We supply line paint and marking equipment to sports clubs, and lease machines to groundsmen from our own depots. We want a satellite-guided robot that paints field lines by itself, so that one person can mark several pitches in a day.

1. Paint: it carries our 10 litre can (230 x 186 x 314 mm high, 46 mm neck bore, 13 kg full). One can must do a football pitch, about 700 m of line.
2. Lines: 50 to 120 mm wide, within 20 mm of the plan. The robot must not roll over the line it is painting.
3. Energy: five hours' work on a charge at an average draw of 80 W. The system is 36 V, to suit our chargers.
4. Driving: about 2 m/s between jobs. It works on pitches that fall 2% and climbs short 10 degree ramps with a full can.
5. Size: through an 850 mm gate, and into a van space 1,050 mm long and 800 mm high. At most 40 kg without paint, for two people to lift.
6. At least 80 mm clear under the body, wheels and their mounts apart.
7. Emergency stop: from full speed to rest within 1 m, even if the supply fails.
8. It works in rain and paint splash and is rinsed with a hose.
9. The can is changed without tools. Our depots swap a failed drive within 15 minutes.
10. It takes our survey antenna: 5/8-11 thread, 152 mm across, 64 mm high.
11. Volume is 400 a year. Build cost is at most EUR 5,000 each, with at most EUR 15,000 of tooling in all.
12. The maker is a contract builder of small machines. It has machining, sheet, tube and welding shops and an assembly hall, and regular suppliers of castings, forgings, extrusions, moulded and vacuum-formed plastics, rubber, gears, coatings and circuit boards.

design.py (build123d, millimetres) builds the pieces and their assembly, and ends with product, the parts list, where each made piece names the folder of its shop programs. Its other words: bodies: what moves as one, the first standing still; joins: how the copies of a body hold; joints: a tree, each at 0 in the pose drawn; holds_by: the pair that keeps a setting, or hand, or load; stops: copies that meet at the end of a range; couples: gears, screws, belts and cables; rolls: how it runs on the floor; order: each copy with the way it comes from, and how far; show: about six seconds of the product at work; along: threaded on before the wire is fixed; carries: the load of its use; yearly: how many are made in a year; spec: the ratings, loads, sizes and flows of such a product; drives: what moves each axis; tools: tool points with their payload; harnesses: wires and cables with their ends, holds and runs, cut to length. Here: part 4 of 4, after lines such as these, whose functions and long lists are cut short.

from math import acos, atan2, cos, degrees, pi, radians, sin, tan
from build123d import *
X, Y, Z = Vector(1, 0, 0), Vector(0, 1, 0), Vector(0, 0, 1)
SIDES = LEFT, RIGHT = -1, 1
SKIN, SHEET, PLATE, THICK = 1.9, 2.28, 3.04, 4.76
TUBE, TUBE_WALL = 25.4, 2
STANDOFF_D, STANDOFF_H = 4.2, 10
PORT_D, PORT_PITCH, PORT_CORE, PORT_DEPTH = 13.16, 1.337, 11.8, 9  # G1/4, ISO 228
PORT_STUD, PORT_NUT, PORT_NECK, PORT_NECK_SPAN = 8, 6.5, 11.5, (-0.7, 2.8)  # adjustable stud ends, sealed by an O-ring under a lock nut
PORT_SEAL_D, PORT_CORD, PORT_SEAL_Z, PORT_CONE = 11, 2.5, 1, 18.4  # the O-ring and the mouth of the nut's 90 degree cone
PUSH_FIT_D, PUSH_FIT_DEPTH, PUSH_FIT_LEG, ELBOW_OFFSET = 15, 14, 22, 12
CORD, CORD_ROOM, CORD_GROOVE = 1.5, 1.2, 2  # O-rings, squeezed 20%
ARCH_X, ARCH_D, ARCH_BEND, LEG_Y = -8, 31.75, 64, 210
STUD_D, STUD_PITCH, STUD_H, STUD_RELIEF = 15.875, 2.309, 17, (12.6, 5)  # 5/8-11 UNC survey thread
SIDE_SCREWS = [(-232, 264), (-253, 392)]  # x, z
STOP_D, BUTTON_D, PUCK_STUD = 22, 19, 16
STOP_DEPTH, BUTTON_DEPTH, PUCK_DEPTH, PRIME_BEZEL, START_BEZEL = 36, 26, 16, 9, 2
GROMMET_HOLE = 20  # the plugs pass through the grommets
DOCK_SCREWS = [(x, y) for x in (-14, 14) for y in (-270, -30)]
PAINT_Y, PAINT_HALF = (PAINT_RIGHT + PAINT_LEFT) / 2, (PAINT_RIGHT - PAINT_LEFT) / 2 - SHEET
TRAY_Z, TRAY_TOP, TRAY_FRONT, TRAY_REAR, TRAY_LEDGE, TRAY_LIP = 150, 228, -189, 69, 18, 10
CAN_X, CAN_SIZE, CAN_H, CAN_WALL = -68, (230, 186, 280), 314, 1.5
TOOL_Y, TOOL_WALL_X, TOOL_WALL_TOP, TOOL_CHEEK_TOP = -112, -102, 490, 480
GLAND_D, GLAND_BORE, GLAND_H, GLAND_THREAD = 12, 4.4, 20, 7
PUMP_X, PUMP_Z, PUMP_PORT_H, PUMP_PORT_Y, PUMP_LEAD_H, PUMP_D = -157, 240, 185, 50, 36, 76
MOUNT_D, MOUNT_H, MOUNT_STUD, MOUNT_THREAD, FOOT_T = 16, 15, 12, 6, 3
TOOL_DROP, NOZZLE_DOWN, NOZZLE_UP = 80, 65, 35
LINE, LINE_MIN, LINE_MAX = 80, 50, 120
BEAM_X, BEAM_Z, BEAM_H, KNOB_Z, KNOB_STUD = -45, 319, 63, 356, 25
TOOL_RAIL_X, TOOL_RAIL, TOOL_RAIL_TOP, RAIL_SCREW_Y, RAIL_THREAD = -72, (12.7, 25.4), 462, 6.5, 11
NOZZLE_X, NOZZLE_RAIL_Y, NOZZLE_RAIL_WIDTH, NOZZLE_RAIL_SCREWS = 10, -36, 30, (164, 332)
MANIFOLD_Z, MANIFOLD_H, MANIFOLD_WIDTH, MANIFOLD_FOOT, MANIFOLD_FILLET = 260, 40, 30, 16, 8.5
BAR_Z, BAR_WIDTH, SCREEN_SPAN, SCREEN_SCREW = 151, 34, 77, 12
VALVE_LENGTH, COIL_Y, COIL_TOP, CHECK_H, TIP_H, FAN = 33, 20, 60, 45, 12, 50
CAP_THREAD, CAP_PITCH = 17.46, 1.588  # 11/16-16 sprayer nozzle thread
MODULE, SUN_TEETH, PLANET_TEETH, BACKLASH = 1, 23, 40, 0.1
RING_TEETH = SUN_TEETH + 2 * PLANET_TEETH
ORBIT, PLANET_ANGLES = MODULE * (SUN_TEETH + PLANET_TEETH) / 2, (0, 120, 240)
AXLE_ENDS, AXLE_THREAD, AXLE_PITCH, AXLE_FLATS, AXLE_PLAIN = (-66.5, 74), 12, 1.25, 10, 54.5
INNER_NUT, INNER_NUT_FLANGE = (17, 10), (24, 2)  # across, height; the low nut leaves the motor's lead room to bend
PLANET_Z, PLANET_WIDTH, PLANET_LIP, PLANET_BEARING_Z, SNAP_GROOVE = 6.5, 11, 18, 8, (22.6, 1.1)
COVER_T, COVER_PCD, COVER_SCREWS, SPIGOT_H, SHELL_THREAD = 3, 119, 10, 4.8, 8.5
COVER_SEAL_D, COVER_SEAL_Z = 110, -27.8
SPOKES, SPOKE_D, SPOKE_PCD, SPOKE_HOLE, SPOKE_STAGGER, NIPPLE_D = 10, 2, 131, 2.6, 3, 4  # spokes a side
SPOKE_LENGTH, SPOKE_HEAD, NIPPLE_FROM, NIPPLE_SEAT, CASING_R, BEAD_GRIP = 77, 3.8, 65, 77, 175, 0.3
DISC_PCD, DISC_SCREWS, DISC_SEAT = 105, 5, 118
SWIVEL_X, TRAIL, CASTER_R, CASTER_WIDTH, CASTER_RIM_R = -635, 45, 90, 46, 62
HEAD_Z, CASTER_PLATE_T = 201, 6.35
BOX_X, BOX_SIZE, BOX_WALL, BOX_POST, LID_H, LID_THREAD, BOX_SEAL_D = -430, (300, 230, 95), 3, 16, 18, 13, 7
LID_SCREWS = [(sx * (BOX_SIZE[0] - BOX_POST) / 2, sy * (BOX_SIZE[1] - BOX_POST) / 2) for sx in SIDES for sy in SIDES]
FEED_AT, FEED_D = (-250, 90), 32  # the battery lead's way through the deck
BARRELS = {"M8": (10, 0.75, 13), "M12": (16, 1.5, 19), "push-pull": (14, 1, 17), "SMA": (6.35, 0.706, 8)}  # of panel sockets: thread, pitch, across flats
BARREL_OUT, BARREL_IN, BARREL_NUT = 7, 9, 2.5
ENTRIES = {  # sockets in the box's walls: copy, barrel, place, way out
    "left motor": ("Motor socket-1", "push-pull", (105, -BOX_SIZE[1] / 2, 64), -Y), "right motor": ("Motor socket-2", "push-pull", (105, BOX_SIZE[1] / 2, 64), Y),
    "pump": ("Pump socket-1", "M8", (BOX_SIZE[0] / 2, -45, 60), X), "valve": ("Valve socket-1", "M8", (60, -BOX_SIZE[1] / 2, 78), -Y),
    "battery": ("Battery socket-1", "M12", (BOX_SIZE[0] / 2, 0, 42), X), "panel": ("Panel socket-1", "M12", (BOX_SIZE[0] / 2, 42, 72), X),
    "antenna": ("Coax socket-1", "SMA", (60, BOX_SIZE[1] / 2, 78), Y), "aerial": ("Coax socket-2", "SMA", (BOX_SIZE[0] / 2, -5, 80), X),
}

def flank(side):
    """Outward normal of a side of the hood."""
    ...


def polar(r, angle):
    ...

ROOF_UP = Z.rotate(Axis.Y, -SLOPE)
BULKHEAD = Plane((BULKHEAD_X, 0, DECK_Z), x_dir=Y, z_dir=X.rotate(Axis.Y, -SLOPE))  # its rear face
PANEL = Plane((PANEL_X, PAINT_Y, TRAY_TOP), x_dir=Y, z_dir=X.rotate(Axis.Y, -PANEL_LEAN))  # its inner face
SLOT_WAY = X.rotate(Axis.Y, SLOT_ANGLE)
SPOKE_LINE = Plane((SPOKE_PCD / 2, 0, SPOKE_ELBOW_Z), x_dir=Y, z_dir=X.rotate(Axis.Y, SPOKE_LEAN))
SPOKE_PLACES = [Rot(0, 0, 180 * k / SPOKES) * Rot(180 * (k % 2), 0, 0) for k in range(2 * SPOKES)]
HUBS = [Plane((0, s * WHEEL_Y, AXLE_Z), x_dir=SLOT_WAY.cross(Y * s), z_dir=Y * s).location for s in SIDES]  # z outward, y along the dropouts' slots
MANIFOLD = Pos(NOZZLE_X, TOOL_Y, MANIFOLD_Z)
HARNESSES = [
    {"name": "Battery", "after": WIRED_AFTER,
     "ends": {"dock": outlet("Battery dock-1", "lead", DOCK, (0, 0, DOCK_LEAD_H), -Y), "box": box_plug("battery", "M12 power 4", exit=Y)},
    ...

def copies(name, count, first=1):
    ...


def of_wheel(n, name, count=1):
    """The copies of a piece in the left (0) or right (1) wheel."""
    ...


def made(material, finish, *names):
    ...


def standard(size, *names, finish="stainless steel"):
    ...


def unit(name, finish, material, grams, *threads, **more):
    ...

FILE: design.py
def thread(male, d, pitch, start, way, length):
    return {"male": male, "d": d, "pitch": pitch, "from": Vector(start), "to": Vector(start) + way * length}


def port(male, start, way):
    return thread(male, PORT_D, PORT_PITCH, start, way, PORT_DEPTH - 2.5 * male)


def stud(way):
    return thread(True, PORT_D, PORT_PITCH, way * -PORT_STUD, way, PORT_STUD + PORT_DEPTH - 2.5)


def put(names, way=None, travel=30, **more):
    return {"put": [names] if isinstance(names, str) else names, **({"from": way, "travel": travel} if way is not None else {}), **more}


def each(names, ways, travel=20):
    return [put(name, way, travel) for name, way in zip(names, ways)]


def group(name, steps, way=None, travel=30, **more):
    return [{"group": name, "steps": steps}, put("@" + name, way, travel, **more)]


def bearing(name, number):
    return [f"{name} bearing inner-{number}", f"{name} bearing outer-{number}"]


ORIGIN = (0, 0, 0)
WHITE = "white paint"
MOTOR = "frameless outer-rotor BLDC motor 101 x 18, 36 V, 1.9 Nm rated at 3 A and 430 rpm, 5 Nm peak at 8 A, with Hall sensors, thermistor and jacketed lead"
SPOKE = f"spoke 14G x {SPOKE_LENGTH}"
CASTER_WHEEL = "caster wheel 180 x 46 with foam-filled tyre"
GNSS = "multi-band GNSS survey antenna, 5/8-11 mount, BNC socket"
STOP = "emergency stop switch 22 mm, latching, 2 NC, 60 V 2 A, IP67"
PRIME = "guarded push switch 19 mm, IP67"
START = "flush push switch 19 mm, IP67"
INLINE_FILTER = "inline filter, 50 mesh, 8 mm push-fit"
ENCLOSURE = "polycarbonate enclosure 300 x 230 x 115, IP66, supplied drilled"

PIECES = {
    **made("aluminium 6063-T6", WHITE, "Nose rail", "Side rail", "Front cross rail", "Rear cross rail", "Arch half", "Leg sleeve", "Left side tube", "Right side tube", "Handle"),
    **made("aluminium 5052-H32", WHITE, "Deck", "Caster plate", "Bulkhead", "Battery box", "Box band", "Inner dropout", "Hub bracket", "Paint tray", "Left paint wall", "Right paint wall", "Tool wall", "Rear panel",
           "Hood", "Nose plate", "Wheel disc", "Tool bracket", "Tool beam", "Guide bar", "Tool side", "Front screen bar", "Rear screen bar", "Side screen"),
    **made("aluminium 5052-H32", "black paint", "Battery catch"),
    **made("aluminium 5052-H32", "aluminium", "Chassis plate"),
    **made("aluminium 6061-T6", WHITE, "Antenna boss", "Clamp block"),
    **made("aluminium 6061-T6", "black anodised aluminium", "Hub shell"),
    **made("aluminium 6061-T6", "anodised aluminium", "Hub cover", "Caster head", "Tool rail", "Manifold"),
    **made("aluminium 6061-T6", "aluminium", "Rotor bell"),
    **made("alloy steel 42CrMo4", "zinc steel", "Axle"),
    **made("alloy steel 42CrMo4", "steel", "Sun gear", "Ring gear", "Planet pin", "Planet carrier"),
    **made("steel C45", "steel", "Rotor hub"),
    **made("acetal (POM)", "white plastic", "Planet gear", "Rail guide"),
    **made("mild steel S235", "black paint", "Fork leg"),
    **made("structural steel S355", "black paint", "Caster stem", "Fork crown"),
    **made("structural steel S355", "zinc steel", "Stem washer"),
    **made("stainless steel 304", "stainless steel", "Nozzle rail", "Nut plate", "Suction tube", "Return tube", "Filter stem"),
    **made("stainless spring steel 301", "stainless steel", "Torque plate", "Shoulder washer", "Axle shim"),
    **made("stainless steel 303", "stainless steel", "Fork spacer", "Bearing spacer", "Stem spacer"),
    **made("FR4", "green plastic", "Driver board", "Power board", "Carrier board"),

    **standard("ISO7380 M3x6", "Board screw"),
    **standard("ISO7380 M3x10", "Cover screw"),
    **standard("ISO7380 M4x8", "Disc screw", "Stop screw"),
    **standard("ISO7380 M4x12", "Guide screw"),
    **standard("ISO7380 M4x30", "Lid screw"),
    **standard("ISO7380 M5x8", "Dock screw", "Nozzle rail screw", "Hood screw", "Pump screw"),
    **standard("ISO7380 M5x10", "Torque screw", "Bracket screw"),
    **standard("ISO7380 M5x12", "Rail screw"),
    **standard("ISO7380 M5x16", "Box screw"),
    **standard("ISO7380 M8x25", "Caster screw"),
    **standard("ISO4017 M8x80", "Caster bolt"),
    **standard("ISO7040 M5", "Pump nut"),
    **standard("ISO7040 M8", "Caster nut"),
    **standard("ISO7040 M16", "Stem nut"),
    **standard("ISO10511 M12x1.25", "Outer axle nut"),
    **standard(f"ORING {COVER_SEAL_D}x{CORD}", "Cover seal", finish="black rubber"),
    **standard(f"ORING {BOX_SEAL_D}x{CORD}", "Box seal", finish="black rubber"),
    **standard(f"ORING {PORT_SEAL_D}x{PORT_CORD}", "Port seal", finish="black rubber"),
    **standard("ISO4035 M16x1.5", "Aerial nut"),
    **standard("CLINCH M4", "Guide nut"),
    **standard("CLINCH M5", "Panel nut", "Hood nut", "Torque nut", "Bracket nut", "Screen nut", "Nozzle rail nut", "Catch nut", "Box nut"),
    **standard(f"STANDOFF M3x{STANDOFF_H}", "Standoff"),
    **standard("ISO2338 6x20", "Guide pin"),
    **standard("DIN6799 6", "Planet clip"),
    **standard("BEARING 6202", "Hub bearing inner", "Hub bearing outer", finish="steel"),  # 2RS, clearance C3
    **standard("BEARING 6005", "Swivel bearing inner", "Swivel bearing outer", finish="steel"),  # 2RS, clearance C3
    **standard("BEARING 6803", "Rotor bearing inner", "Rotor bearing outer", finish="steel"),
    **standard("BEARING 608", "Planet bearing inner", "Planet bearing outer", "Caster bearing inner", "Caster bearing outer", finish="steel"),
    **standard("FOOT 16x3", "Tablet rest", finish="grey rubber"),

    "Stator key": unit("parallel key DIN 6885 A 4 x 4 x 10", "steel", "steel C45", 1),
    "Carrier key": unit("parallel key DIN 6885 B 5 x 5 x 10", "steel", "steel C45", 2),
    "Inner axle nut": unit("serrated flange axle nut, 12 x 1.25 thread", "zinc steel", "steel C45", 14, thread(False, AXLE_THREAD, AXLE_PITCH, ORIGIN, Z, INNER_NUT[1])),
    "Snap ring": unit("snap ring (circlip) SB 22 for bores", "blackened steel", "spring steel", 1, flexible=True),
    "Lead bush": unit("cable sealing bush for a 7 mm bore", "black rubber", "rubber NBR", 1),
    "Hose grommet": unit("open grommet for a 24 mm hole in 2.3 mm", "black rubber", "rubber EPDM", 2),
    "Shaft seal": unit("rotary shaft seal 15 x 25 x 5", "black rubber", "rubber NBR", 2),
    **{name: unit(f"open grommet for a {hole} mm hole in 3 mm", "black rubber", "rubber EPDM", grams) for name, hole, grams in (("Grommet", GROMMET_HOLE, 2), ("Deck grommet", FEED_D, 3))},
    **{name: unit(f"end plug for round tube {tube} x {TUBE_WALL}", "white plastic", "TPE", 4) for name, tube in (("Handle plug", TUBE), ("Leg plug", ARCH_D))},
    "Gland": unit("nylon strain-relief gland, 12 x 1.5 thread, for cables of 3 to 6.5 mm, IP68", "black plastic", "PA6", 4, thread(True, GLAND_D, 1.5, ORIGIN, -Z, GLAND_THREAD)),
    "Gland nut": unit("brass lock nut, 12 x 1.5 thread", "nickel", "brass C360", 2, thread(False, GLAND_D, 1.5, ORIGIN, Z, 3)),
    "Clamp knob": unit("star knob screw M6 x 25", "white plastic", "stainless steel 304", 18, thread(True, 6, 1, ORIGIN, -Z, KNOB_STUD)),
    **{name: unit("knurled thumb screw DIN 464 M5 x 8", "stainless steel", "stainless steel 303", 14, thread(True, 5, 0.8, ORIGIN, -Z, 8)) for name in ("Panel screw", "Screen screw", "Catch screw")},
    "Stator": unit(MOTOR, "steel", "electrical steel M270-35A", 460),
    "Winding": unit(MOTOR, "copper", "copper", 200),
    "Hall board": unit(MOTOR, "green plastic", "FR4", 2),
    "Magnet ring": unit(MOTOR, "nickel", "mild steel S235", 200),
    "Spoke": unit(SPOKE, "stainless steel", "stainless steel 304", 2, thread(True, SPOKE_D, 0.45, SPOKE_LINE.from_local_coords((0, 0, SPOKE_LENGTH)), -SPOKE_LINE.z_dir, 15), flexible=True),
    "Nipple": unit("spoke nipple 14G", "nickel", "brass C360", 1, thread(False, SPOKE_D, 0.45, (0, 0, NIPPLE_FROM), Z, NIPPLE_SEAT + 2 - NIPPLE_FROM)),
    "Rim": unit("double-wall bicycle rim ETRTO 305 x 24, 20 staggered holes angled 9 degrees", "aluminium", "aluminium 6061-T6", 360),
    "Rim tape": unit("rim tape 305 x 15", "black rubber", "rubber", 10),
    "Wave washer": unit("wave spring washer for bearings, 15.2 x 21 x 0.3, free height 1.5", "blackened steel", "spring steel", 0.4, flexible=True),
    "Tyre": unit("lugged bicycle tyre ETRTO 47-305", "black rubber", "rubber NR", 520),
    "Inner tube": unit("inner tube 16 x 1.75, Schrader valve", "black rubber", "rubber", 130),
    "Caster wheel": unit(CASTER_WHEEL, "black plastic", "PA6-GF30", 170),
    "Caster tyre": unit(CASTER_WHEEL, "black rubber", "rubber", 380),
    # With the return shut the nozzle takes 0.8 l/min; the pump's bypass holds the pressure and leads the rest back to its inlet
    "Pump": unit("diaphragm pump 24 V 40 W, 2 l/min, 5 bar, G1/4, with regulating bypass valve set to 3 bar and sealed socket", "#2c2d31 plastic", "PP-GF30", 1700, *[port(False, (0, s * PUMP_PORT_Y, PUMP_PORT_H), Y * -s) for s in SIDES]),
    "Pump mount": unit("rubber-metal bobbin mount 16 x 15, M5 male and female", "black rubber", "rubber NR", 7, thread(True, 5, 0.8, ORIGIN, -Z, MOUNT_STUD), thread(False, 5, 0.8, (0, 0, MOUNT_H), -Z, MOUNT_THREAD)),
    "Stud elbow": unit("swivel push-fit elbow 8 mm to G1/4, sealed thread", "black plastic", "acetal (POM)", 9, port(True, ORIGIN, -Z)),
    "Stud fitting": unit("straight push-fit fitting 8 mm to G1/4, sealed thread", "white plastic", "acetal (POM)", 6, port(True, ORIGIN, -Z)),
    "Elbow union": unit("push-fit elbow 8 mm", "black plastic", "acetal (POM)", 9),
    "Straight union": unit("push-fit straight union 8 mm", "black plastic", "acetal (POM)", 9),
    "Solenoid valve": unit("solenoid valve 2/2, normally open, 24 V 8 W, adjustable G1/4 stud, with sealed socket", "light grey plastic", "stainless steel 316", 260, stud(-Y), port(False, (0, VALVE_LENGTH, 0), -Y)),
    "Pressure valve": unit("nozzle holder with diaphragm check valve, opens at 1.5 bar, adjustable G1/4 stud", "white plastic", "acetal (POM)", 30, stud(Z), thread(True, CAP_THREAD, CAP_PITCH, (0, 0, -CHECK_H), Z, 10)),
    "Port nut": unit("lock nut G1/4 with conical O-ring recess", "stainless steel", "stainless steel 316", 13, thread(False, PORT_D, PORT_PITCH, Z * PORT_NUT, -Z, PORT_NUT - (PORT_CONE - PORT_D) / 2)),
    "Nozzle filter": unit("nozzle tip strainer, 50 mesh", "blue plastic", "PP", 2),
    "Nozzle": unit(f"even flat fan nozzle tip {FAN} degrees, 0.8 l/min at 3 bar", "yellow plastic", "acetal (POM)", 2),
    "Nozzle cap": unit("nozzle cap 11/16-16", "white plastic", "acetal (POM)", 5, thread(False, CAP_THREAD, CAP_PITCH, (0, 0, 8), -Z, 11.5)),
    "Paint can": unit("paint can 10 l", "white plastic", "HDPE", 450),
    "Can plug": unit("vented rubber stopper 46, two holes", "black rubber", "rubber EPDM", 80),
    "Foot strainer": unit("foot strainer for 8 mm tube", "stainless steel", "stainless steel 304", 14),
    "Filter body": unit(INLINE_FILTER, "black plastic", "PP", 22, thread(True, 30, 1.5, (0, 0, -14), -Z, 8)),
    "Filter cap": unit(INLINE_FILTER, "black plastic", "PP", 11, thread(False, 30, 1.5, (0, 0, -15), -Z, 8.7)),
    "Filter mesh": unit(INLINE_FILTER, "stainless steel", "stainless steel 304", 4),
    "Filter washer": unit(INLINE_FILTER, "black rubber", "rubber EPDM", 1),
    "Tube clip": unit("self-adhesive clip for 8 mm tube", "black plastic", "PA6", 3),
    "Battery": unit("lithium-ion battery pack 36 V 20 Ah 720 Wh, with BMS protection, 20 A fuse, thermistor and key switch", "black plastic", "ABS", 4200),
    "Battery dock": unit("battery slide rail with tapered nose, M5 brass inserts and two-pole contact block, 36 V 30 A, with jacketed lead", "black plastic", "PA6-GF30", 330, *[thread(False, 5, 0.8, at, Z, 7.5) for at in DOCK_SCREWS]),
    "Electronics box": unit(ENCLOSURE, "light grey plastic", "PC", 680, *[thread(False, 4, 0.7, (*at, BOX_SIZE[2]), -Z, LID_THREAD) for at in LID_SCREWS]),
    **{name: unit(f"{title}, rear-mounted, IP67, with flange seal and leads", "nickel", "brass C360", grams, thread(True, *BARRELS[barrel][:2], Z * BARREL_OUT, -Z, BARREL_OUT + BOX_WALL)) for name, barrel, title, grams in (
        ("Motor socket", "push-pull", "push-pull panel socket, 3 power and 6 signal contacts", 18), ("Pump socket", "M8", "3-pole M8 panel socket", 9), ("Valve socket", "M8", "4-pole M8 panel socket", 9),
        ("Battery socket", "M12", "L-coded M12 power panel inlet, 4 x 16 A 63 V", 24), ("Panel socket", "M12", "12-pole M12 panel socket", 22), ("Coax socket", "SMA", "SMA bulkhead socket", 5))},
    **{name: unit("panel nut M{} x {}".format(*BARRELS[barrel]) if barrel != "SMA" else "panel nut 1/4-36", "nickel", "brass C360", grams, thread(False, *BARRELS[barrel][:2], ORIGIN, Z, BARREL_NUT))
       for name, barrel, grams in (("Motor socket nut", "push-pull", 2), ("Small socket nut", "M8", 1.5), ("Large socket nut", "M12", 2.5), ("Coax nut", "SMA", 0.5))},
    "Box lid": unit("lid for " + ENCLOSURE, "light grey plastic", "PC", 310),
    "Box gasket": unit("lid gasket for " + ENCLOSURE, "black rubber", "rubber EPDM", 7),
    "Navigation computer": unit("single-board computer with dual-SIM LTE modem and Bluetooth, 5 V 6 W", "#1d5a34 plastic", "FR4", 90),
    "Antenna base": unit(GNSS, "dark grey paint", "aluminium A380", 330, thread(False, STUD_D, STUD_PITCH, ORIGIN, Z, STUD_H + 4)),
    "Radome": unit(GNSS, "white plastic", "ASA", 60),
    "Aerial puck": unit("wideband puck aerial for LTE and Bluetooth, M16 stud with SMA socket", "black plastic", "ASA", 130, thread(True, PUCK_STUD, 1.5, ORIGIN, -Z, PUCK_DEPTH)),
    "Stop switch": unit(STOP, "light grey plastic", "PA6", 22, thread(True, STOP_D, 1, ORIGIN, -Z, 14)),
    "Stop button": unit(STOP, "#c8202c plastic", "PA6", 12),
    "Stop switch nut": unit("panel nut M22 x 1", "black plastic", "PA6", 2, thread(False, STOP_D, 1, ORIGIN, Z, 5)),
    "Priming switch": unit(PRIME, "black plastic", "PA6", 12, thread(True, BUTTON_D, 1, ORIGIN, -Z, 14)),
    "Yellow button": unit(PRIME, "yellow plastic", "PA6", 1),
    "Blue button": unit(PRIME, "blue plastic", "PA6", 1),
    "Start switch": unit(START, "stainless steel", "stainless steel 303", 20, thread(True, BUTTON_D, 1, ORIGIN, -Z, 14)),
    "Start button": unit(START, "stainless steel", "stainless steel 303", 2),
    "Switch nut": unit("panel nut M19 x 1", "nickel", "brass C360", 3, thread(False, BUTTON_D, 1, ORIGIN, Z, 3)),
}

WHEELS = list(enumerate(("left", "right")))
PLANETS = [(n, side, k, 3 * n + k) for n, side in WHEELS for k in (1, 2, 3)]  # wheel, its name, planet in it, copy

BODIES = {
    "frame": ["Nose rail-1"],
    **{f"{side} wheel": [copy for name, count in (("Hub shell", 1), ("Hub cover", 1), ("Cover seal", 1), ("Ring gear", 1), ("Hub bearing outer", 2), ("Shaft seal", 2), ("Cover screw", COVER_SCREWS), ("Spoke", 2 * SPOKES),
                                                  ("Nipple", 2 * SPOKES), ("Rim", 1), ("Rim tape", 1), ("Inner tube", 1), ("Tyre", 1), ("Wheel disc", 1), ("Disc screw", DISC_SCREWS)) for copy in of_wheel(n, name, count)] for n, side in WHEELS},
    **{f"{side} rotor": [*(f"{name}-{n + 1}" for name in ("Magnet ring", "Rotor bell", "Rotor hub", "Sun gear")), *of_wheel(n, "Rotor bearing outer", 2)] for n, side in WHEELS},
    **{f"{side} planet {k}": [f"Planet gear-{copy}", f"Planet bearing outer-{copy}", f"Snap ring-{copy}"] for _, side, k, copy in PLANETS},
    "caster fork": ["Fork crown-1", *copies("Fork leg", 2), "Caster stem-1", "Stem spacer-1", "Stem washer-1", "Stem nut-1", "Caster bolt-1", "Caster nut-1", "Bearing spacer-1", *copies("Fork spacer", 2), *copies("Swivel bearing inner", 2), *copies("Caster bearing inner", 2)],
    "caster wheel": ["Caster wheel-1", "Caster tyre-1", *copies("Caster bearing outer", 2)],
    "tool": ["Tool beam-1", "Guide bar-1", "Front screen bar-1", "Rear screen bar-1", "Clamp block-1", "Clamp knob-1", "Nozzle rail-1", *copies("Tool side", 2), *copies("Rail guide", 2), *copies("Guide screw", 4), *copies("Guide nut", 4),
             *copies("Nozzle rail screw", 2), *copies("Nozzle rail nut", 2)],
    "nozzle": ["Manifold-1", "Nut plate-1", "Clamp knob-2", *copies("Guide pin", 2), "Stud fitting-1", "Solenoid valve-1", "Stud elbow-3", "Pressure valve-1", *copies("Port nut", 2), *copies("Port seal", 2),
               "Nozzle filter-1", "Nozzle-1", "Nozzle cap-1"],
    **{f"{side} screen": [f"Side screen-{n + 1}", *copies("Screen screw", 2, 2 * n + 1), *copies("Screen nut", 2, 2 * n + 1)] for n, side in WHEELS},
}

TIG_WELDS = [
    *[(f"Side rail-{n}", other) for n in (1, 2) for other in ("Nose rail-1", "Front cross rail-1", "Rear cross rail-1", "Deck-1", "Battery box-1", f"Inner dropout-{n}")],
    *[("Caster plate-1", rail) for rail in ("Nose rail-1", "Front cross rail-1", *copies("Side rail", 2))],
    ("Deck-1", "Front cross rail-1"), ("Bulkhead-1", "Rear cross rail-1"), ("Handle-1", "Bulkhead-1"), ("Box band-1", "Battery box-1"),
    *[(f"Arch half-{n}", other) for n in (1, 2) for other in ("Antenna boss-1", f"Inner dropout-{n}")], ("Leg sleeve-1", "Arch half-2"),
    *[("Left side tube-1", other) for other in ("Arch half-1", "Side rail-1", "Hub bracket-1")],
    *[("Right side tube-1", other) for other in ("Leg sleeve-1", "Side rail-2", "Hub bracket-2")],
    *[(f"{side} paint wall-1", other) for side in ("Left", "Right") for other in ("Paint tray-1", "Bulkhead-1")],
    ("Right paint wall-1", "Leg sleeve-1"), ("Tool wall-1", "Left paint wall-1"), ("Tool wall-1", "Arch half-1"),
    ("Nose plate-1", "Hood-1"), ("Clamp block-1", "Tool beam-1"), *[(other, "Fork crown-1") for other in ("Caster stem-1", *copies("Fork leg", 2))],
    *[(side, other) for side in copies("Tool side", 2) for other in ("Tool beam-1", "Guide bar-1", "Front screen bar-1", "Rear screen bar-1")],
]
PRESSED = [
    # Nuts and standoffs clinch themselves into the sheet; their serrations are left plain
    *zip(copies("Hood nut", 6), 4 * ["Bulkhead-1"] + 2 * ["Deck-1"]), *zip(copies("Torque nut", 2), copies("Hub bracket", 2)),
    *[(copy, sheet) for name, count, sheet in (("Panel nut", 2, "Rear panel-1"), ("Bracket nut", 4, "Tool wall-1"), ("Box nut", 4, "Deck-1"), ("Catch nut", 1, "Battery box-1"),
                                               ("Standoff", 20, "Chassis plate-1"), ("Guide pin", 2, "Manifold-1"), ("Swivel bearing outer", 2, "Caster head-1"),
                                               ("Caster bearing outer", 2, "Caster wheel-1")) for copy in copies(name, count)],
    *zip(copies("Guide nut", 4), 2 * ["Guide bar-1"] + 2 * ["Tool beam-1"]),
    *zip(copies("Screen nut", 4), 2 * ["Side screen-1"] + 2 * ["Side screen-2"]), ("Nozzle rail nut-1", "Front screen bar-1"), ("Nozzle rail nut-2", "Tool beam-1"),
    *[(f"{a}-{n}", f"{b}-{n}") for n in (1, 2) for a, b in (("Ring gear", "Hub shell"), ("Sun gear", "Rotor hub"), ("Rotor hub", "Rotor bell"))],
    *[(copy, f"{seat}-{n + 1}") for n, _ in WHEELS for name, seats in (("Hub bearing outer", ("Hub cover", "Hub shell")), ("Shaft seal", ("Hub cover", "Hub shell")),
                                                                      ("Rotor bearing outer", ("Rotor hub", "Rotor hub"))) for copy, seat in zip(of_wheel(n, name, 2), seats)],
    *[pair for n, _, _, k in PLANETS for pair in ((f"Planet pin-{k}", f"Planet carrier-{n + 1}"), (f"Planet bearing outer-{k}", f"Planet gear-{k}"), (f"Planet bearing inner-{k}", f"Planet pin-{k}"))],
    ("Can plug-1", "Paint can-1"), ("Suction tube-1", "Can plug-1"), ("Return tube-1", "Can plug-1"), ("Foot strainer-1", "Suction tube-1"),
    ("Elbow union-1", "Suction tube-1"), ("Filter stem-1", "Elbow union-1"), ("Filter body-1", "Filter stem-1"), ("Straight union-1", "Return tube-1"),  # held by toothed collets and released by hand
    *[pair for n in (1, 2) for pair in ((f"Tyre-{n}", f"Rim-{n}"), (f"Handle plug-{n}", "Handle-1"), (f"Leg plug-{n}", f"Arch half-{n}"))],  # air pressure seats the tyres' beads
]
GLUED = [
    *zip(copies("Magnet ring", 2), copies("Rotor bell", 2)), *[(ring, f"Axle-{n + 1}") for n, _ in WHEELS for ring in of_wheel(n, "Rotor bearing inner", 2)],  # retaining compound
    *[(rest, "Hood-1") for rest in copies("Tablet rest", 4)], ("Tube clip-1", "Right paint wall-1"),  # self-adhesive
]


def wheel_steps(n, side):
    """One hub motor, laced into its wheel and slid into the dropouts."""
    out, one = Y * SIDES[n], lambda name: f"{name}-{n + 1}"
    key_way = Plane(HUBS[n]).x_dir
    spoke_ways = [Plane(HUBS[n] * place * SPOKE_LINE.location).z_dir for place in SPOKE_PLACES]
    rotor = [put(one("Rotor hub")), put(one("Rotor bell"), out), put(one("Sun gear"), out), put(one("Magnet ring"), -out), *[put(bearing("Rotor", 2 * n + k), -out) for k in (2, 1)]]
    carrier = [put(one("Planet carrier")), put(of_wheel(n, "Planet pin", 3), -out)]
    for k, angle in enumerate(PLANET_ANGLES, 3 * n + 1):
        carrier += group(f"planet {k}", [put(f"Planet gear-{k}"), put(bearing("Planet", k), out), put(f"Snap ring-{k}", out)], -out)
        carrier += [put(f"Planet clip-{k}", -Plane(HUBS[n] * Rot(0, 0, angle + (180 + angle * SUN_TEETH) / PLANET_TEETH)).x_dir, 2)]
    wheel = [
        put(one("Axle")), put(one("Stator key"), key_way), put([one("Stator"), one("Winding"), one("Hall board")], -out, 70),
        *group(f"{side} rotor", rotor, out, 110), put(one("Carrier key"), key_way), *group(f"{side} carrier", carrier, out, 80), put(one("Wave washer"), out, 60),
        # The shell slides on by hand, and is turned until the teeth drop into mesh
        *group(f"{side} shell", [put(one("Hub shell")), put(bearing("Hub", 2 * n + 2), -out, 90), put(one("Ring gear"), -out, 70)], out, 120),
        *group(f"{side} cover", [put(one("Hub cover")), put(bearing("Hub", 2 * n + 1), out), put(one("Cover seal"), out)], -out, 60),
        put(of_wheel(n, "Cover screw", COVER_SCREWS), -out), *each(of_wheel(n, "Shaft seal", 2), (-out, out), 40),
        *[put(of_wheel(n, "Spoke", 2 * SPOKES)[k::2], way, SPOKE_LENGTH) for k, way in enumerate((out, -out))],  # each is threaded through its hole and swung out
        put(one("Rim"), out, 100), *each(of_wheel(n, "Nipple", 2 * SPOKES), spoke_ways, 40),
        put(one("Rim tape"), out, 100), put(one("Inner tube"), out, 100), put(one("Tyre"), out, 100), put(one("Wheel disc"), out, 70), put(of_wheel(n, "Disc screw", DISC_SCREWS), out),
        put(one("Shoulder washer"), out), put(one("Inner axle nut"), -out), put(one("Lead bush"), -out),
    ]
    return [*group(f"{side} wheel", wheel, SLOT_WAY, 420), put(one("Axle shim"), -SLOT_WAY, 22),
            put(one("Torque plate"), out, 40), put(one("Torque screw"), out, 40), put(one("Outer axle nut"), out, 40)]


# The frame is welded in a jig, where the four dropouts are clamped on one flatted bar through their slots
FRAME_STEPS = [
    put("Nose rail-1"), *each(copies("Side rail", 2), (-Y, Y), 40), put(["Front cross rail-1", "Rear cross rail-1"], Z, 40), put("Caster plate-1", Z),
    *group("deck", [put("Deck-1"), put(copies("Box nut", 4), -Z), put(copies("Hood nut", 2, 5), X)], Z), *group("battery box", [put("Battery box-1"), put("Box band-1", Y), put("Catch nut-1", -Z)], -Z),
    *group("bulkhead", [put("Bulkhead-1"), *each(copies("Hood nut", 4), [-flank(s) for s in SIDES for _ in SIDE_SCREWS])], Z), put("Handle-1", X), put(copies("Inner dropout", 2), X, 60),
    *group("arch", [put("Arch half-2"), put("Leg sleeve-1", -Z, 340), put("Antenna boss-1", -Y), put("Arch half-1", -Y)], Z, 80),
    put("Left side tube-1", -Y, 80), put("Right side tube-1", Y, 80),
    *[step for n, side in WHEELS for step in group(f"{side} bracket", [put(f"Hub bracket-{n + 1}"), put(f"Torque nut-{n + 1}", Y * -SIDES[n])], SLOT_WAY, 80)],
    *group("paint compartment", [put("Paint tray-1"), put("Left paint wall-1", -Y), put("Right paint wall-1", Y)], X, 360),
    *group("tool wall", [put("Tool wall-1"), put(copies("Bracket nut", 4), -X)], path=[X * 140, Y * -20, X * 100]),
    put(copies("Handle plug", 2), -BULKHEAD.y_dir, 60), put(copies("Leg plug", 2), -Z, 90),
    put(copies("Grommet", 5), BULKHEAD.z_dir, 12), put("Deck grommet-1", Z), put("Hose grommet-1", -Y), put("Gland-1", X, 160), put("Gland nut-1", path=[X * -12, Z * 200]),
]
CASTER_STEPS = [
    *group("caster head", [put("Caster head-1"), put(bearing("Swivel", 1), -Z), put("Stem spacer-1", Z, 60), put(bearing("Swivel", 2), Z)], Z, 60), put(copies("Caster screw", 4), -Z, 45),
    *group("caster", [
        put("Fork crown-1"), put("Caster stem-1", Z), *each(copies("Fork leg", 2), (-Y, Y)),
        *group("caster wheel", [put(["Caster wheel-1", "Caster tyre-1"]), put(bearing("Caster", 1), Y), put("Bearing spacer-1", -Y, 50), put(bearing("Caster", 2), -Y)], -Z, 120),
        put(copies("Fork spacer", 2), -Z, 110), put("Caster bolt-1", -Y, 90), put("Caster nut-1", Y)], -Z, 110),
    put("Stem washer-1", Z), put("Stem nut-1", Z),
]
TOOL_STEPS = [
    *group("pump", [put("Pump-1"), put("Stud elbow-1", Y), put("Stud elbow-2", -Y), put(copies("Pump mount", 4), X), put(copies("Pump nut", 4), -X, 12)], Z, 340), put(copies("Pump screw", 4), X),
    *group("spray tool", [
        put("Tool side-1"), *group("front bar", [put("Front screen bar-1"), put("Nozzle rail nut-1", -X)], Y), put("Rear screen bar-1", Y),
        *group("guide bar", [put("Guide bar-1"), put(copies("Guide nut", 2), Z)], Y),
        *group("beam", [put("Tool beam-1"), put(copies("Guide nut", 2, 3), -Z, 10), put(["Nozzle rail nut-2", "Clamp block-1"], -X, 60)], Y), put("Tool side-2", Y),
        *each(copies("Rail guide", 2), (-Z, Z)), *each(copies("Guide screw", 4), (-Z, -Z, Z, Z)),
        *group("nozzle slider", [put("Manifold-1"), put(copies("Guide pin", 2), -X),
                                 *group("nozzle holder", [put("Pressure valve-1"), put("Port nut-2", Z), put("Port seal-2", Z)], -Z), put("Stud fitting-1", Z),
                                 *group("return valve", [put("Solenoid valve-1"), put("Port nut-1", -Y), put("Port seal-1", -Y)], Y), put("Stud elbow-3", Y),
                                 put("Nozzle filter-1", -Z), put("Nozzle-1", -Z), put("Nozzle cap-1", -Z), put("Nozzle rail-1", -X), put("Nut plate-1", -X), put("Clamp knob-2", X)], X, 170),
        put(copies("Nozzle rail screw", 2), X, 170),
        *[step for n, side in WHEELS for step in group(f"{side} screen", [put(f"Side screen-{n + 1}"), put(copies("Screen nut", 2, 2 * n + 1), -Z)], -Z, 50)],
        *[put(f"Screen screw-{k}", path=[Z * 15, X * 80 * (-1) ** k]) for k in (1, 2, 3, 4)],
        put("Tool rail-1", Z, 260), put("Stop screw-1", X), put("Tool bracket-1", -X, 60),
        put(copies("Rail screw", 2), path=[Z * -14, X * -40]), put(copies("Rail screw", 2, 3), Z, 20), put("Clamp knob-1", X)], X, 240),
    put(copies("Bracket screw", 4), X, 15),
]
ELECTRIC_STEPS = [
    put("Battery dock-1", -Y, 480), put(copies("Dock screw", 4), -Z),
    *group("box", [put("Electronics box-1"), put(copies("Box seal", 4), -Z)], path=[Z * 24, X * -15, Z * 280]),
    *group("chassis", [put("Chassis plate-1"), put(copies("Standoff", 20), -Z), put([*copies("Driver board", 2), "Power board-1", "Carrier board-1", "Navigation computer-1"], Z), put(copies("Board screw", 20), Z)], Z, 110),
    put(copies("Box screw", 4), Z), *[put(copy, path=[way * -14, Z * 100]) for copy, _, _, way in ENTRIES.values()],
    *each([copy for name in ("Motor socket nut", "Small socket nut", "Large socket nut", "Coax nut") for copy in copies(name, 2)], [way for *_, way in ENTRIES.values()]),
    put(["Antenna base-1", "Radome-1"], Z),
    put("Box gasket-1", Z), put("Box lid-1", Z), put(copies("Lid screw", 4), Z),
    *group("hood", [
        put("Hood-1"), put("Nose plate-1", -X), put(["Stop switch-1", "Stop button-1"], ROOF_UP, 50), put(["Priming switch-1", "Yellow button-1"], ROOF_UP, 40),
        put(["Priming switch-2", "Blue button-1"], ROOF_UP, 40), put(["Start switch-1", "Start button-1"], ROOF_UP, 40), put(["Aerial puck-1", *copies("Tablet rest", 4)], ROOF_UP),
        put(["Stop switch nut-1", "Aerial nut-1", *copies("Switch nut", 3)], -ROOF_UP, 45)], ROOF_UP, 360),
    *each(copies("Hood screw", 6), [flank(s) for s in SIDES for _ in SIDE_SCREWS] + [-X, -X], 14),
    put("Battery-1", -Y, 450), put("Battery catch-1", -Y, 40), put("Catch screw-1", Z, 15),
]
PAINT_STEPS = [
    put("Paint can-1", path=[Z * 96, X * 320]),
    *group("rear panel", [put("Rear panel-1"), *each(copies("Panel nut", 2), (Y, -Y), 10)], path=[PANEL.y_dir * 24, X * 80]), *[put(f"Panel screw-{k}", path=[Y * s * 26, X * 140]) for k, s in enumerate(SIDES, 1)],
    *group("suction set", [put("Can plug-1"), put("Suction tube-1", Z, 320), put("Return tube-1", Z, 100), put("Foot strainer-1", -Z), put(["Elbow union-1", "Straight union-1"], Z), put("Filter stem-1", -X),
                           put(["Filter body-1", "Filter mesh-1", "Filter washer-1", "Filter cap-1"], -X)], Z, 380),
    put("Tube clip-1", Y, 15),
]
SCREEN_RANGE = [(LINE_MIN - LINE) / 2, (LINE_MAX - LINE) / 2]


def set_for(line):
    """The tool lowered, the nozzle so high that its fan paints this width, and the screens just outside the fan, against wind and mist."""
    tip = MANIFOLD_Z - MANIFOLD_H / 2 - CHECK_H - TIP_H - TOOL_DROP
    return {"tool height": -TOOL_DROP, "nozzle height": round(line / 2 / tan(radians(FAN / 2)) - tip), **{f"{side} screen": (line - LINE) / 2 for _, side in WHEELS}}


product = {
    "name": "Sports field line marking robot",
    "yearly": 400,
    "pieces": PIECES,
    "bodies": BODIES,
    "joins": [*[[*pair, how] for pairs, how in ((TIG_WELDS, "weld"), (PRESSED, "press"), (GLUED, "glue")) for pair in pairs], ["Paint can-1", "Paint tray-1", "rests"]],
    "joints": [
        *[{"name": f"{side} {part}", "type": "hinge", "on": "frame", "moves": f"{side} {part}", "at": HUBS[n].position, "axis": -Y} for part in ("wheel", "rotor") for n, side in WHEELS],
        *[{"name": f"{side} planet {k}", "type": "hinge", "on": "frame", "moves": f"{side} planet {k}", "axis": -Y,
           "at": (HUBS[n] * Pos(*polar(ORBIT, PLANET_ANGLES[k - 1]), PLANET_Z + PLANET_WIDTH / 2)).position} for n, side, k, _ in PLANETS],
        {"name": "caster swivel", "type": "hinge", "on": "frame", "moves": "caster fork", "at": [SWIVEL_X, 0, HEAD_Z], "axis": Z},
        {"name": "caster wheel", "type": "hinge", "on": "caster fork", "moves": "caster wheel", "at": [SWIVEL_X + TRAIL, 0, CASTER_R], "axis": -Y},
        {"name": "tool height", "type": "slide", "on": "frame", "moves": "tool", "at": [TOOL_RAIL_X, TOOL_Y, KNOB_Z], "axis": Z, "range": [-TOOL_DROP, 0], "holds_by": ["Clamp knob-1", "Tool rail-1"]},
        {"name": "nozzle height", "type": "slide", "on": "tool", "moves": "nozzle", "at": [BEAM_X, TOOL_Y + NOZZLE_RAIL_Y, MANIFOLD_Z], "axis": Z, "range": [-NOZZLE_DOWN, NOZZLE_UP], "holds_by": ["Nut plate-1", "Nozzle rail-1"]},
        *[{"name": f"{side} screen", "type": "slide", "on": "tool", "moves": f"{side} screen", "at": [NOZZLE_X, TOOL_Y + SIDES[n] * LINE / 2, BAR_Z], "axis": Y * SIDES[n], "range": SCREEN_RANGE,
           "holds_by": [f"Screen screw-{2 * n + 2}", "Rear screen bar-1"]} for n, side in WHEELS],
    ],
    "stops": [
        {"joint": "tool height", "at": -TOOL_DROP, "between": ["Rail guide-1", "Tool bracket-1"]}, {"joint": "tool height", "at": 0, "between": ["Rail guide-2", "Stop screw-1"]},
        {"joint": "nozzle height", "at": -NOZZLE_DOWN, "between": ["Guide pin-1", "Nozzle rail-1"]}, {"joint": "nozzle height", "at": NOZZLE_UP, "between": ["Guide pin-2", "Nozzle rail-1"]},
        *[{"joint": f"{side} screen", "at": end, "between": [f"Screen screw-{2 * n + 2}", "Rear screen bar-1"]} for n, side in WHEELS for end in SCREEN_RANGE],
    ],
    "couples": [
        *[{"follows": f"{side} planet {k}", "drive": f"{side} wheel", "ratio": RING_TEETH / PLANET_TEETH, "between": [f"Planet gear-{copy}", f"Ring gear-{n + 1}"]} for n, side, k, copy in PLANETS],
        *[{"follows": f"{side} rotor", "drive": f"{side} planet 1", "ratio": -PLANET_TEETH / SUN_TEETH, "between": [f"Sun gear-{n + 1}", f"Planet gear-{3 * n + 1}"]} for n, side in WHEELS],
    ],
    # 1.9 and 5 Nm x 103 / 23 x 0.94. With a full can a wheel needs 4.3 Nm on level grass, 6.8 at 0.5 m/s2, and its rated torque up 4.4 degrees, almost four times a pitch's fall.
    "drives": [{"joint": f"{side} wheel", "by": [f"Stator-{n + 1}", f"Magnet ring-{n + 1}"], "rated": 8, "peak": 20, "speed": 570} for n, side in WHEELS],
    "rolls": {"along": -X, "wheels": [["left wheel", "Tyre-1"], ["right wheel", "Tyre-2"], ["caster wheel", "Caster tyre-1"]]},
    "tools": [{"on": "Paint tray-1", "at": [CAN_X, PAINT_Y, TRAY_Z + SHEET], "payload_kg": 13}],
    "carries": [{"on": ["Paint tray-1"], "newtons": 130}],
    "order": [*FRAME_STEPS, *[step for n, side in WHEELS for step in wheel_steps(n, side)], *CASTER_STEPS, *TOOL_STEPS, *ELECTRIC_STEPS, *PAINT_STEPS],
    "harnesses": HARNESSES,
    "show": [
        {"move": set_for(LINE_MAX), "seconds": 1.2},
        {"move": {"roll": 900}, "seconds": 2.5, "steady": True},
        {"move": {"caster swivel": 180, **set_for(LINE_MIN)}, "seconds": 0.8},  # the caster swings round by itself as the robot backs
        {"move": {"roll": 0}, "seconds": 2, "steady": True},
    ],
    "spec": {"size": [920, 740, 720], "grams": 36000, "volts": 36, "watts": 80, "run_hours": 5, "flows": [
        {"of": "water", "bar": 5, "in": MANIFOLD.position + Z * (MANIFOLD_H / 2 + PUSH_FIT_LEG - 2), "out": MANIFOLD.position - Z * (MANIFOLD_H / 2 + CHECK_H + 5), "bore": 4}]},
}
